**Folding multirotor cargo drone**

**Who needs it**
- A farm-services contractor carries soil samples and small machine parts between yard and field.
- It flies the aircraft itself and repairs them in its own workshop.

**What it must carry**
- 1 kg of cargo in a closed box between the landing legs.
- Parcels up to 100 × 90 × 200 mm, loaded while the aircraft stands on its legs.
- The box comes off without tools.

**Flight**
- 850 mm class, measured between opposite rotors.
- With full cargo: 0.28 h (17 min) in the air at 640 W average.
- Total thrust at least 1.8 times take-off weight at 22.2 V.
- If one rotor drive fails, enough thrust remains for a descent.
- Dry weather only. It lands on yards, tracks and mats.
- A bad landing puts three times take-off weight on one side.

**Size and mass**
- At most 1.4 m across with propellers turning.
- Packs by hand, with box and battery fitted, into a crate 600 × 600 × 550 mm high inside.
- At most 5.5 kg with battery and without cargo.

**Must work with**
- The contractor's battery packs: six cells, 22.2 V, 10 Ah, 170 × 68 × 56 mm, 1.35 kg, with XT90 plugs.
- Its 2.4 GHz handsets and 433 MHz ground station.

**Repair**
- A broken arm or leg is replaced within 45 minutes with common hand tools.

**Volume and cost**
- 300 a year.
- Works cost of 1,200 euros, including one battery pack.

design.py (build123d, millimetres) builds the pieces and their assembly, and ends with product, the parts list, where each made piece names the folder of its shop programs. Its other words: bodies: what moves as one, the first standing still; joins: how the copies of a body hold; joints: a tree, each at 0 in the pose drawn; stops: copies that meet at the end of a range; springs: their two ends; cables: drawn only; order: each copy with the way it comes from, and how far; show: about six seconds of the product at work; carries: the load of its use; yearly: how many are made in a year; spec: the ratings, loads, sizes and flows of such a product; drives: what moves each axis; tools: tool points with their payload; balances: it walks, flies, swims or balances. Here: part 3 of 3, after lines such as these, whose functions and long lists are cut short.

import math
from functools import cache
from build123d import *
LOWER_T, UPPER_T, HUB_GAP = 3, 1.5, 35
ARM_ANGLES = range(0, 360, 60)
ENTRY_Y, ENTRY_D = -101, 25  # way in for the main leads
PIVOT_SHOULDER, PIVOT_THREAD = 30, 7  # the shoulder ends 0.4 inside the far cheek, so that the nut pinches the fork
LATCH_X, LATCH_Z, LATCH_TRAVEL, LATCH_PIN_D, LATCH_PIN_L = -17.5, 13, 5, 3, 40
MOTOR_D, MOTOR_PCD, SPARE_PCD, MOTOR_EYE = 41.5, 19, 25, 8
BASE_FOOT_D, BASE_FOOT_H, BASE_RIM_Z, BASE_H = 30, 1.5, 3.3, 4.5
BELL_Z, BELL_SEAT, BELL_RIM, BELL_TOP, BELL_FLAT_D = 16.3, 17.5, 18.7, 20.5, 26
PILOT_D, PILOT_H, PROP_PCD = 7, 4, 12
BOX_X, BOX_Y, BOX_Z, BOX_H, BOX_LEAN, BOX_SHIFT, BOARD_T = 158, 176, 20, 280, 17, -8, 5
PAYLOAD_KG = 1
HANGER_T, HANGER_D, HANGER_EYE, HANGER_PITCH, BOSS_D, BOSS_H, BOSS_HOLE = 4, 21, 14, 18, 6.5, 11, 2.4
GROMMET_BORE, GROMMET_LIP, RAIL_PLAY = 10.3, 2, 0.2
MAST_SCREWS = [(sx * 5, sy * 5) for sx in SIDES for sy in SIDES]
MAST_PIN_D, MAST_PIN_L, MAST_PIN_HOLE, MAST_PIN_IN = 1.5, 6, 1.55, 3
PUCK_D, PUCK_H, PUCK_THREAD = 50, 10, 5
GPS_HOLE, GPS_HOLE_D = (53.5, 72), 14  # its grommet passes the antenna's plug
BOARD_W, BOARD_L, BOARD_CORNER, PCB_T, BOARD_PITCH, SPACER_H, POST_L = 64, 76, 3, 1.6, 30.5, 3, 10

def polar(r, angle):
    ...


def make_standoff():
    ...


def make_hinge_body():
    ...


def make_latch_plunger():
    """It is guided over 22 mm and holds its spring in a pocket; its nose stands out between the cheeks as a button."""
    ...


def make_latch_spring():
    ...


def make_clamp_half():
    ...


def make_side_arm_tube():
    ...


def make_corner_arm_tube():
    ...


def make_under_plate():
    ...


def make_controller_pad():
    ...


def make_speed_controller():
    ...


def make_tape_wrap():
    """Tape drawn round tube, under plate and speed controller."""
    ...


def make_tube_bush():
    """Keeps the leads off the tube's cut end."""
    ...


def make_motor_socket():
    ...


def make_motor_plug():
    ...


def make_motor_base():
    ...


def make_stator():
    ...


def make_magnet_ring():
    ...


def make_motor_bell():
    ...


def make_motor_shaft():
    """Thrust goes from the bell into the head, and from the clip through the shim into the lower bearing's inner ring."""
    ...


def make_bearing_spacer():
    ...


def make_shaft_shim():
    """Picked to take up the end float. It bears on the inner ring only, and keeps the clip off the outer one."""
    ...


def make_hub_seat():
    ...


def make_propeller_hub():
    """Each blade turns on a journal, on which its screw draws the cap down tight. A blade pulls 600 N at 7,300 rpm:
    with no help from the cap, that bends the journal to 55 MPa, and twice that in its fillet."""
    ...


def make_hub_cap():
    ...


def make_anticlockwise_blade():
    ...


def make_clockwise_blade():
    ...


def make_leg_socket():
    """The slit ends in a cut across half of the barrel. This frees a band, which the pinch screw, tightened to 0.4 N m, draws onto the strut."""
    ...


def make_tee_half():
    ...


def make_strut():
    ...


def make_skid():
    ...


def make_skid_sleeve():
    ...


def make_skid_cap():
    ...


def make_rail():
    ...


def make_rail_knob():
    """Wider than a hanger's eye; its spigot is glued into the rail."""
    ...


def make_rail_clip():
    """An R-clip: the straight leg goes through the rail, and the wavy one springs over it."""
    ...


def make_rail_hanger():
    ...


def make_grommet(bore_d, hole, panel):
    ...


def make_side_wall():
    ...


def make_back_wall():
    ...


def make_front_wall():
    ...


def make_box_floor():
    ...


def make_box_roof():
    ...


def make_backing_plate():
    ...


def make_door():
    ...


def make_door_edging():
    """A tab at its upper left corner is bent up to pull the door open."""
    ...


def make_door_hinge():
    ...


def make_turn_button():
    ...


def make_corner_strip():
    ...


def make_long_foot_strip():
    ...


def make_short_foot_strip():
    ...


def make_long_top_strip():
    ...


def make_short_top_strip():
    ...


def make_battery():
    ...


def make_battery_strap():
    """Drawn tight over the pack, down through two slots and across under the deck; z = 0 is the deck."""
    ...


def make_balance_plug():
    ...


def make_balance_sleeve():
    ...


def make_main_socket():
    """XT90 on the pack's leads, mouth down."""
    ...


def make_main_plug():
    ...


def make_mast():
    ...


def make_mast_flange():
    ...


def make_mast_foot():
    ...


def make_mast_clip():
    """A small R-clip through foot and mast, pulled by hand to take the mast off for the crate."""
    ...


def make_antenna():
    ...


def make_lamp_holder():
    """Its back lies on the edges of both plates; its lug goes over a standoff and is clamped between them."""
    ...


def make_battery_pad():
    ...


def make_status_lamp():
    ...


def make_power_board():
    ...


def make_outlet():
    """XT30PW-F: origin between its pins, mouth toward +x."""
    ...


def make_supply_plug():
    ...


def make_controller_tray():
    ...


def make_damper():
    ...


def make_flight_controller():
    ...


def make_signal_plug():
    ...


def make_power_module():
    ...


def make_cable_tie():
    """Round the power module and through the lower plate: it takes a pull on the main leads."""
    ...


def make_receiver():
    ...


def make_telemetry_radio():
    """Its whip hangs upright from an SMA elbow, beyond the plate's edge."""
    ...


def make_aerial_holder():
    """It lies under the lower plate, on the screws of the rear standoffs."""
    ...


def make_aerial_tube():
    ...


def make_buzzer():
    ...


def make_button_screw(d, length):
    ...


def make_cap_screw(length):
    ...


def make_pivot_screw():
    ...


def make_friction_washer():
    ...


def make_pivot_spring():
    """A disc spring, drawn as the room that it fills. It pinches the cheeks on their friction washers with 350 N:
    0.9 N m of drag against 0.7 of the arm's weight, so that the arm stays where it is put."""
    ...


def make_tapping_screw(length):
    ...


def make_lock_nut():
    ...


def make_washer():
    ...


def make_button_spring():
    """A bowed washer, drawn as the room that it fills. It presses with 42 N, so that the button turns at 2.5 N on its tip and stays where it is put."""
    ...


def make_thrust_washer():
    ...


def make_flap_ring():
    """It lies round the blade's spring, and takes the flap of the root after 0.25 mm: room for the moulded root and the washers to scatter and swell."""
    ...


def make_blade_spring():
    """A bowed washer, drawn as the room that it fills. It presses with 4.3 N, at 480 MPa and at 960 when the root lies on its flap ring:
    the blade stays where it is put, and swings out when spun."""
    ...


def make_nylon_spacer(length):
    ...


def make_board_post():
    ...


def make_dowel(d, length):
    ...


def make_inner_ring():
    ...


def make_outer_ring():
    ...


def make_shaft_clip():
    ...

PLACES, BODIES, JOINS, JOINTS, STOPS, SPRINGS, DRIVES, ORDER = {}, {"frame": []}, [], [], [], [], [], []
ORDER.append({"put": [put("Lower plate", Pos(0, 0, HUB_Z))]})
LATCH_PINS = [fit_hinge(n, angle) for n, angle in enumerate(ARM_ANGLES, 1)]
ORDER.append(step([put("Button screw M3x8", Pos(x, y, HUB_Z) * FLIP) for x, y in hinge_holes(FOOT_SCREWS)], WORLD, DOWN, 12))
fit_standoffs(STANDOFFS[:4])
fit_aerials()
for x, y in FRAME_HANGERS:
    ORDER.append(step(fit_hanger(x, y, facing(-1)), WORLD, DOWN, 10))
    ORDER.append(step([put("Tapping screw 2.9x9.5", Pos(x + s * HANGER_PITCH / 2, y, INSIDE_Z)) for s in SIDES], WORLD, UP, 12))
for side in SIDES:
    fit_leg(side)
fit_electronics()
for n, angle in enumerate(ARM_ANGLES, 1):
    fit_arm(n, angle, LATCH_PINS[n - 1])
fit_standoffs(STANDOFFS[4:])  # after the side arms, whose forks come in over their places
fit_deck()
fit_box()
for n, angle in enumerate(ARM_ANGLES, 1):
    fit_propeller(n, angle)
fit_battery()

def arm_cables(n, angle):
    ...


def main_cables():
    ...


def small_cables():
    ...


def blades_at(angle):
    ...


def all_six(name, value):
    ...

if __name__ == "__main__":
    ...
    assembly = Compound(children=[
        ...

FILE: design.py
        *[place * make_under_plate() for place in PLACES["Under plate"]],  # Under plate
        *[place * make_controller_tray() for place in PLACES["Controller tray"]],  # Controller tray
        *[place * make_backing_plate() for place in PLACES["Backing plate"]],  # Backing plate
        *[place * make_side_arm_tube() for place in PLACES["Side arm tube"]],  # Side arm tube
        *[place * make_corner_arm_tube() for place in PLACES["Corner arm tube"]],  # Corner arm tube
        *[place * make_strut() for place in PLACES["Strut"]],  # Strut
        *[place * make_skid() for place in PLACES["Skid"]],  # Skid
        *[place * make_rail() for place in PLACES["Rail"]],  # Rail
        *[place * make_mast() for place in PLACES["Mast"]],  # Mast
        *[place * make_standoff() for place in PLACES["Standoff"]],  # Standoff
        *[place * make_hinge_body() for place in PLACES["Hinge body"]],  # Hinge body
        *[place * make_leg_socket() for place in PLACES["Leg socket"]],  # Leg socket
        *[place * make_mast_flange() for place in PLACES["Mast flange"]],  # Mast flange
        *[place * make_mast_foot() for place in PLACES["Mast foot"]],  # Mast foot
        *[place * make_rail_knob() for place in PLACES["Rail knob"]],  # Rail knob
        *[place * make_motor_base() for place in PLACES["Motor base"]],  # Motor base
        *[place * make_motor_bell() for place in PLACES["Motor bell"]],  # Motor bell
        *[place * make_bearing_spacer() for place in PLACES["Bearing spacer"]],  # Bearing spacer
        *[place * make_hub_seat() for place in PLACES["Red hub seat"]],  # Red hub seat
        *[place * make_hub_seat() for place in PLACES["Bright hub seat"]],  # Bright hub seat
        *[place * make_propeller_hub() for place in PLACES["Red propeller hub"]],  # Red propeller hub
        *[place * make_propeller_hub() for place in PLACES["Black propeller hub"]],  # Black propeller hub
        *[place * make_hub_cap() for place in PLACES["Red hub cap"]],  # Red hub cap
        *[place * make_hub_cap() for place in PLACES["Black hub cap"]],  # Black hub cap
        *[place * make_clamp_half() for place in PLACES["Clamp half"]],  # Clamp half
        *[place * make_tee_half() for place in PLACES["Tee half"]],  # Tee half
        *[place * make_rail_hanger() for place in PLACES["Rail hanger"]],  # Rail hanger
        *[place * make_clockwise_blade() for place in PLACES["Clockwise blade"]],  # Clockwise blade
        *[place * make_anticlockwise_blade() for place in PLACES["Anticlockwise blade"]],  # Anticlockwise blade
        *[place * make_front_wall() for place in PLACES["Front wall"]],  # Front wall
        *[place * make_back_wall() for place in PLACES["Back wall"]],  # Back wall
        *[place * make_side_wall() for place in PLACES["Side wall"]],  # Side wall
        *[place * make_box_floor() for place in PLACES["Box floor"]],  # Box floor
        *[place * make_box_roof() for place in PLACES["Box roof"]],  # Box roof
        *[place * make_door() for place in PLACES["Door"]],  # Door
        *[place * make_corner_strip() for place in PLACES["Corner strip"]],  # Corner strip
        *[place * make_long_foot_strip() for place in PLACES["Long foot strip"]],  # Long foot strip
        *[place * make_short_foot_strip() for place in PLACES["Short foot strip"]],  # Short foot strip
        *[place * make_long_top_strip() for place in PLACES["Long top strip"]],  # Long top strip
        *[place * make_short_top_strip() for place in PLACES["Short top strip"]],  # Short top strip
        *[place * make_door_edging() for place in PLACES["Door edging"]],  # Door edging
        *[place * make_turn_button() for place in PLACES["Turn button"]],  # Turn button
        *[place * make_turn_button() for place in PLACES["Button backing"]],  # Button backing
        *[place * make_controller_pad() for place in PLACES["Controller pad"]],  # Controller pad
        *[place * make_damper() for place in PLACES["Damper"]],  # Damper
        *[place * make_lamp_holder() for place in PLACES["Lamp holder"]],  # Lamp holder
        *[place * make_aerial_holder() for place in PLACES["Aerial holder"]],  # Aerial holder
        *[place * make_battery_pad() for place in PLACES["Battery pad"]],  # Battery pad
        *[place * make_skid_sleeve() for place in PLACES["Skid sleeve"]],  # Skid sleeve
        *[place * make_door_hinge() for place in PLACES["Door hinge"]],  # Door hinge
        *[place * make_motor_shaft() for place in PLACES["Motor shaft"]],  # Motor shaft
        *[place * make_latch_plunger() for place in PLACES["Latch plunger"]],  # Latch plunger
        *[place * make_latch_spring() for place in PLACES["Latch spring"]],  # Latch spring
        *[place * make_power_board() for place in PLACES["Power board"]],  # Power board
        *[place * make_stator() for place in PLACES["Stator"]],  # Stator
        *[place * make_magnet_ring() for place in PLACES["Magnet ring"]],  # Magnet ring
        *[place * make_outer_ring() for place in PLACES["Bearing outer ring"]],  # Bearing outer ring
        *[place * make_inner_ring() for place in PLACES["Bearing inner ring"]],  # Bearing inner ring
        *[place * make_shaft_clip() for place in PLACES["Shaft clip"]],  # Shaft clip
        *[place * make_shaft_shim() for place in PLACES["Shaft shim"]],  # Shaft shim
        *[place * make_speed_controller() for place in PLACES["Speed controller"]],  # Speed controller
        *[place * make_tape_wrap() for place in PLACES["Tape wrap"]],  # Tape wrap
        *[place * make_battery() for place in PLACES["Battery"]],  # Battery
        *[place * make_battery_strap() for place in PLACES["Battery strap"]],  # Battery strap
        *[place * make_balance_plug() for place in PLACES["Balance plug"]],  # Balance plug
        *[place * make_balance_sleeve() for place in PLACES["Balance sleeve"]],  # Balance sleeve
        *[place * make_main_socket() for place in PLACES["Main socket"]],  # Main socket
        *[place * make_main_plug() for place in PLACES["Main plug"]],  # Main plug
        *[place * make_outlet() for place in PLACES["Outlet"]],  # Outlet
        *[place * make_supply_plug() for place in PLACES["Supply plug"]],  # Supply plug
        *[place * make_signal_plug() for place in PLACES["Signal plug"]],  # Signal plug
        *[place * make_power_module() for place in PLACES["Power module"]],  # Power module
        *[place * make_flight_controller() for place in PLACES["Flight controller"]],  # Flight controller
        *[place * make_antenna() for place in PLACES["Antenna"]],  # Antenna
        *[place * make_status_lamp() for place in PLACES["Status lamp"]],  # Status lamp
        *[place * make_receiver() for place in PLACES["Receiver"]],  # Receiver
        *[place * make_aerial_tube() for place in PLACES["Aerial tube"]],  # Aerial tube
        *[place * make_telemetry_radio() for place in PLACES["Telemetry radio"]],  # Telemetry radio
        *[place * make_buzzer() for place in PLACES["Buzzer"]],  # Buzzer
        *[place * make_skid_cap() for place in PLACES["Skid cap"]],  # Skid cap
        *[place * make_grommet(GROMMET_BORE, HANGER_EYE, HANGER_T) for place in PLACES["Grommet"]],  # Grommet
        *[place * make_rail_clip() for place in PLACES["Rail clip"]],  # Rail clip
        *[place * make_mast_clip() for place in PLACES["Mast clip"]],  # Mast clip
        *[place * make_grommet(ENTRY_D - 4, ENTRY_D, LOWER_T) for place in PLACES["Main lead grommet"]],  # Main lead grommet
        *[place * make_grommet(GPS_HOLE_D - 4, GPS_HOLE_D, UPPER_T) for place in PLACES["Antenna lead grommet"]],  # Antenna lead grommet
        *[place * make_tube_bush() for place in PLACES["Tube bush"]],  # Tube bush
        *[place * make_cable_tie() for place in PLACES["Cable tie"]],  # Cable tie
        *[place * make_motor_plug() for place in PLACES["Motor plug"]],  # Motor plug
        *[place * make_motor_socket() for place in PLACES["Motor socket"]],  # Motor socket
        *[place * make_nylon_spacer(SPACER_H) for place in PLACES["Nylon spacer"]],  # Nylon spacer
        *[place * make_nylon_spacer(BOARD_T) for place in PLACES["Box spacer"]],  # Box spacer
        *[place * make_board_post() for place in PLACES["Board post"]],  # Board post
        *[place * make_thrust_washer() for place in PLACES["Thrust washer"]],  # Thrust washer
        *[place * make_blade_spring() for place in PLACES["Blade spring"]],  # Blade spring
        *[place * make_flap_ring() for place in PLACES["Flap ring"]],  # Flap ring
        *[place * make_button_screw(3, 16) for place in PLACES["Button screw M3x16"]],  # Button screw M3x16
        *[place * make_pivot_screw() for place in PLACES["Pivot screw"]],  # Pivot screw
        *[place * make_friction_washer() for place in PLACES["Friction washer"]],  # Friction washer
        *[place * make_pivot_spring() for place in PLACES["Pivot spring"]],  # Pivot spring
        *[place * make_button_screw(3, 6) for place in PLACES["Button screw M3x6"]],  # Button screw M3x6
        *[place * make_button_screw(3, 8) for place in PLACES["Button screw M3x8"]],  # Button screw M3x8
        *[place * make_button_screw(2.5, 16) for place in PLACES["Button screw M2.5x16"]],  # Button screw M2.5x16
        *[place * make_button_screw(3, 12) for place in PLACES["Button screw M3x12"]],  # Button screw M3x12
        *[place * make_cap_screw(10) for place in PLACES["Cap screw M3x10"]],  # Cap screw M3x10
        *[place * make_cap_screw(35) for place in PLACES["Cap screw M3x35"]],  # Cap screw M3x35
        *[place * make_tapping_screw(9.5) for place in PLACES["Tapping screw 2.9x9.5"]],  # Tapping screw 2.9x9.5
        *[place * make_tapping_screw(13) for place in PLACES["Tapping screw 2.9x13"]],  # Tapping screw 2.9x13
        *[place * make_lock_nut() for place in PLACES["Lock nut"]],  # Lock nut
        *[place * make_washer() for place in PLACES["Nylon washer"]],  # Nylon washer
        *[place * make_button_spring() for place in PLACES["Button spring"]],  # Button spring
        *[place * make_dowel(LATCH_PIN_D, LATCH_PIN_L) for place in PLACES["Latch pin"]],  # Latch pin
        *[place * make_dowel(MAST_PIN_D, MAST_PIN_L) for place in PLACES["Mast pin"]],  # Mast pin
    ])

PHENOLIC, CARBON, NYLON, FOAM, WHITE, BLUE = "phenolic laminate", "carbon fibre epoxy", "PA6-GF30", "foam", "#e9e9e4 plastic", "#0a62cf plastic"
MOTOR_SET = "brushless outrunner motor 3508, balanced, 12 slots 14 poles, 380 rpm/V, 22.2 V 405 W"
WEAVE, BLACK, BLACK_ANODISED, RED_ANODISED = "#262a2f plastic", "#141416 plastic", "#17181b anodised", "#b3132f anodised"


def made(name, material, finish, **more):
    return {"folder": name.lower().replace(" ", "_"), "material": material, "finish": finish, **more}


def bought(name, finish, material=None, grams=None, **more):
    return {"bought": name, "finish": finish, **({"material": material} if material else {}), **({"grams": grams} if grams else {}), **more}


def tapped(d, pitch, places, start, end):
    return [{"male": False, "d": d, "pitch": pitch, "from": [x, y, start], "to": [x, y, end]} for x, y in places]


product = {
    "name": "Folding hexacopter with cargo box",
    "yearly": 300,

    "pieces": {
        **{name: made(name, PHENOLIC, WEAVE) for name in ("Lower plate", "Upper plate", "Hinge cheek", "Motor plate", "Under plate", "Controller tray", "Backing plate",
                                                       "Strut", "Skid", "Rail")},
        **{name: made(name, CARBON, WEAVE) for name in ("Side arm tube", "Corner arm tube", "Mast")},
        **{name: made(name, "aluminium 6061-T6", BLACK_ANODISED) for name in ("Standoff", "Hinge body", "Leg socket", "Mast flange", "Mast foot", "Rail knob")},
        **{f"{colour} {name}": made(name, "aluminium 6061-T6", finish) for name in ("propeller hub", "hub cap") for colour, finish in (("Red", RED_ANODISED), ("Black", BLACK_ANODISED))},
        "Red hub seat": made("Hub seat", "aluminium 6061-T6", RED_ANODISED),
        "Bright hub seat": made("Hub seat", "aluminium 6061-T6", "aluminium"),
        **{name: made(name, NYLON, BLACK) for name in ("Clamp half", "Tee half", "Rail hanger")},
        **{name: made(name, NYLON, "#4b5d70 plastic") for name in ("Clockwise blade", "Anticlockwise blade")},
        **{name: made(name, FOAM, BLUE) for name in ("Front wall", "Back wall", "Side wall", "Box floor", "Box roof", "Door")},
        **{name: made(name, "ASA", WHITE) for name in ("Corner strip", "Long foot strip", "Short foot strip", "Long top strip", "Short top strip", "Door edging", "Turn button")},
        **{name: made(name, FOAM, BLACK) for name in ("Controller pad", "Damper")},
        "Button backing": made("Turn button", "ASA", WHITE),
        "Lamp holder": made("Lamp holder", "PA12", WHITE),
        "Aerial holder": made("Aerial holder", "PA12", BLACK),
        "Battery pad": made("Battery pad", "rubber EPDM", "black rubber"),
        "Skid sleeve": made("Skid sleeve", FOAM, "#2b1b20 plastic"),
        "Door hinge": made("Door hinge", "fabric", WHITE, flexible=True),
        "Latch plunger": made("Latch plunger", "stainless steel 303", "stainless steel"),
        "Latch spring": made("Latch spring", "stainless steel 304", "stainless steel"),
        "Power board": made("Power board", "FR4", "#1c4f9c plastic"),
        "Stator": bought(MOTOR_SET, "copper", "steel", 42),
        "Magnet ring": bought(MOTOR_SET, "#141518 paint", "steel", 21),
        "Motor base": bought(MOTOR_SET, "aluminium", "aluminium 6061-T6", threads=tapped(3, 0.5, [polar(MOTOR_PCD / 2, a) for a in range(45, 360, 90)], 0, BASE_H)),
        "Motor bell": bought(MOTOR_SET, "aluminium", "aluminium 6061-T6", threads=tapped(2.5, 0.45, [polar(PROP_PCD / 2, a) for a in range(0, 360, 90)], BELL_TOP, BELL_Z)),
        "Bearing spacer": bought(MOTOR_SET, "aluminium", "aluminium 6061-T6"),
        "Motor shaft": bought(MOTOR_SET, "stainless steel", "stainless steel 420"),
        **{name: bought(MOTOR_SET, "steel", "steel") for name in ("Bearing outer ring", "Bearing inner ring", "Shaft shim", "Shaft clip")},
        "Speed controller": bought("brushless speed controller 40 A, 6 cells, sleeved", BLACK, "plastic", 26),
        "Tape wrap": bought("PVC adhesive tape 38 mm", "#1b1b24 plastic", "PVC", 2, flexible=True),
        "Battery": bought("lithium polymer battery 6S 22.2 V 10 Ah 25C with balance lead", "#6f9fe6 plastic", "plastic", 1350),
        "Battery strap": bought("hook-and-loop strap 20 mm with buckle", "#1d1f22 plastic", "fabric", 7, flexible=True),
        "Balance plug": bought("JST XH plug, 7 poles, in its grip", WHITE, "PA6", 3),
        "Balance sleeve": bought("clear adhesive-lined heat-shrink sleeve 12 mm", "clear", "PVC", 1),
        "Main socket": bought("XT90 socket, 2 poles, 90 A, 120 A peak", "#f2b418 plastic", "PA6", 9),
        "Main plug": bought("XT90 plug, 2 poles, 90 A, 120 A peak", "#f2b418 plastic", "PA6", 7),
        "Outlet": bought("XT30PW-F socket, 2 poles, 30 A peak", "#f2b418 plastic", "PA6", 1.5),
        "Supply plug": bought("XT30U-M plug, 2 poles, 30 A peak", "#f2b418 plastic", "PA6", 1.2),
        "Signal plug": bought("JST GH plug", WHITE, "PA6", 0.3),
        "Power module": bought("power module 6S 200 A, current and voltage sensor with 5.2 V 3 A regulator", BLACK, "plastic", 24),
        "Flight controller": bought("flight controller 5 V 2.5 W with gyros, accelerometers and barometer", "#3a3d42 plastic", "plastic", 35),
        "Antenna": bought("satellite receiver with compass, 5 V 0.5 W", "#f4f4f0 plastic", "plastic", 28, threads=tapped(3, 0.5, MAST_SCREWS, 0, PUCK_THREAD)),
        "Status lamp": bought("status lamp with arming button, 5 V 0.5 W", "#e8861a plastic", "plastic", 10),
        "Receiver": bought("radio receiver 2.4 GHz with two 300 mm coaxial aerials, 5 V 0.3 W", BLACK, "plastic", 8),
        "Aerial tube": bought("nylon aerial tube 3 x 2 x 60, capped", BLACK, "PA6"),
        "Telemetry radio": bought("telemetry radio 433 MHz with elbow whip, 5 V 0.5 W", BLACK, "plastic", 22),
        "Buzzer": bought("piezo buzzer 5 V", BLACK, "plastic", 3),
        "Skid cap": bought("rubber end cap for 10 mm tube", "black rubber", "rubber EPDM"),
        "Grommet": bought("rubber grommet, bore 10.3, groove 14 x 4", "black rubber", "rubber EPDM"),
        "Rail clip": bought("R-clip 1.6 x 32 for a 10 mm shaft", "stainless steel", "stainless spring steel 301", flexible=True),
        "Mast clip": bought("R-clip 1.5 x 24 for a 7 mm post", "stainless steel", "stainless spring steel 301", flexible=True),
        "Main lead grommet": bought("rubber grommet, bore 21, groove 25 x 3", "black rubber", "rubber EPDM"),
        "Antenna lead grommet": bought("rubber grommet, bore 10, groove 14 x 1.5", "black rubber", "rubber EPDM"),
        "Tube bush": bought("open rubber bush, bore 16, for an 18 mm hole", "black rubber", "rubber EPDM"),
        "Cable tie": bought("cable tie 3.6 x 140", BLACK, "PA6", 0.5, flexible=True),
        "Motor plug": bought("MR30-M plug, 3 poles, 30 A peak", BLACK, "PA6", 1.2),
        "Motor socket": bought("MR30-F socket, 3 poles, 30 A peak", BLACK, "PA6", 1.2),
        "Nylon spacer": bought("nylon spacer 3.2 x 6 x 3", WHITE, "PA6"),
        "Box spacer": bought("nylon spacer 3.2 x 6 x 5", WHITE, "PA6"),
        "Board post": bought("aluminium hexagon post M3 x 10", "aluminium", "aluminium 6061-T6", threads=tapped(3, 0.5, [(0, 0)], 0, POST_L)),
        "Pivot screw": bought("shoulder screw 4 x 30, M3", "stainless steel", "stainless steel 304",
                              threads=[{"male": True, "d": 3, "pitch": 0.5, "from": [0, 0, -PIVOT_SHOULDER], "to": [0, 0, -PIVOT_SHOULDER - PIVOT_THREAD]}]),
        "Friction washer": bought("nylon washer 4.2 x 12 x 0.5", BLACK, "PA6"),
        "Pivot spring": bought("disc spring washer 8 x 3.2 x 0.5, free height 0.7", "blackened steel", "spring steel"),
        **{f"Button screw {size}": bought(f"ISO7380 {size}", "blackened steel") for size in ("M3x6", "M3x8")},
        **{f"Button screw {size}": bought(f"ISO7380 {size}", "stainless steel") for size in ("M3x12", "M3x16", "M2.5x16")},
        "Cap screw M3x10": bought("ISO4762 M3x10", "stainless steel"),
        "Cap screw M3x35": bought("ISO4762 M3x35", "blackened steel"),
        **{f"Tapping screw {size}": {"bought": f"TAPPING {size}"} for size in ("2.9x9.5", "2.9x13")},
        "Lock nut": {"bought": "ISO10511 M3"},
        "Nylon washer": {"bought": "NYLON M3"},
        "Button spring": bought("curved spring washer 3.2 x 12 x 0.3, free height 1.2, 105 N/mm", "stainless steel", "stainless spring steel 301", 0.25),
        "Thrust washer": bought("nylon washer 8 x 14 x 0.5", WHITE, "PA6"),
        "Flap ring": bought("nylon washer 11.2 x 14 x 0.5", WHITE, "PA6"),
        "Blade spring": bought("curved spring washer 7.3 x 11 x 0.2, free height 1.0, 17 N/mm", "stainless steel", "stainless spring steel 301", 0.1),
        "Latch pin": bought("hardened dowel pin 3 x 40, ISO 8734, stainless C1", "stainless steel", "stainless steel 420"),
        "Mast pin": bought("ISO2338 1.5x6", "stainless steel"),
    },
    "bodies": BODIES,
    "joins": JOINS,
    "joints": JOINTS,
    "stops": STOPS,
    "springs": SPRINGS,
    "drives": DRIVES,
    "tools": [{"on": "Box floor-1", "at": [0, BOX_SHIFT, BOX_Z + BOARD_T], "payload_kg": PAYLOAD_KG}],
    "carries": [{"on": ["Box floor-1"], "newtons": 9.81 * PAYLOAD_KG}],
    "balances": True,
    #   Pack, XT90 (the hard stop) and power module on 10 AWG, then the power board, which has no fuse that all rotors share.
    #   Six XT30 outlets, 20 A each at peak, each behind a 30 A fuse of its own, so that a fault in one arm stops that rotor only:
    #   a thin-walled 14 AWG pair, each lead in a braided sleeve against chafing, to each 40 A speed controller,
    #   and three 18 AWG silicone phases, 16 A rms at peak, from there through an MR30 plug to its stator.
    # 5.2 V 3 A from the power module, and 5 V 1 A in reserve, fused, from the power board: the flight controller, which feeds and reads
    #   antenna and compass, status lamp and arming button, receiver, telemetry radio and buzzer, each on a lead of its own.
    #   The receiver's two coaxial aerials run out to their tubes, where the last 31 mm of each radiates.
    # Six signal leads go from the flight controller to the speed controllers. There are no brakes or encoders; disarming stops all six.
    # The pack has no cut-out, which would drop the aircraft: the flight controller reads the power module and is set to land at 3.5 V a cell.
    "cables": [*main_cables(), *[lead for n, angle in enumerate(ARM_ANGLES, 1) for lead in arm_cables(n, angle)], *small_cables()],
    "order": ORDER,
    "show": [
        {"move": {**blades_at(90), **all_six("latch", LATCH_TRAVEL), "button": 90}, "seconds": 0.6},
        {"move": {**all_six("arm", 50), "door": 100}, "seconds": 1},
        {"move": {**all_six("arm", 0), "door": 0}, "seconds": 1},
        {"move": {**blades_at(0), **all_six("latch", 0), "button": 0}, "seconds": 0.6},
        {"move": {f"rotor {n}": 1800 * (-1) ** n for n in range(1, 7)}, "seconds": 3, "steady": True},
    ],
    "spec": {"grams": 4790, "volts": 22.2, "watts": 640, "run_hours": 0.28,
             "loads": [{"on": "Motor base-1", "newtons": 25, "way": [0, 0, 1]}, {"joint": "rotor 1", "newton_metres": 0.5}]},  # a rotor's thrust and torque on a charged pack
}
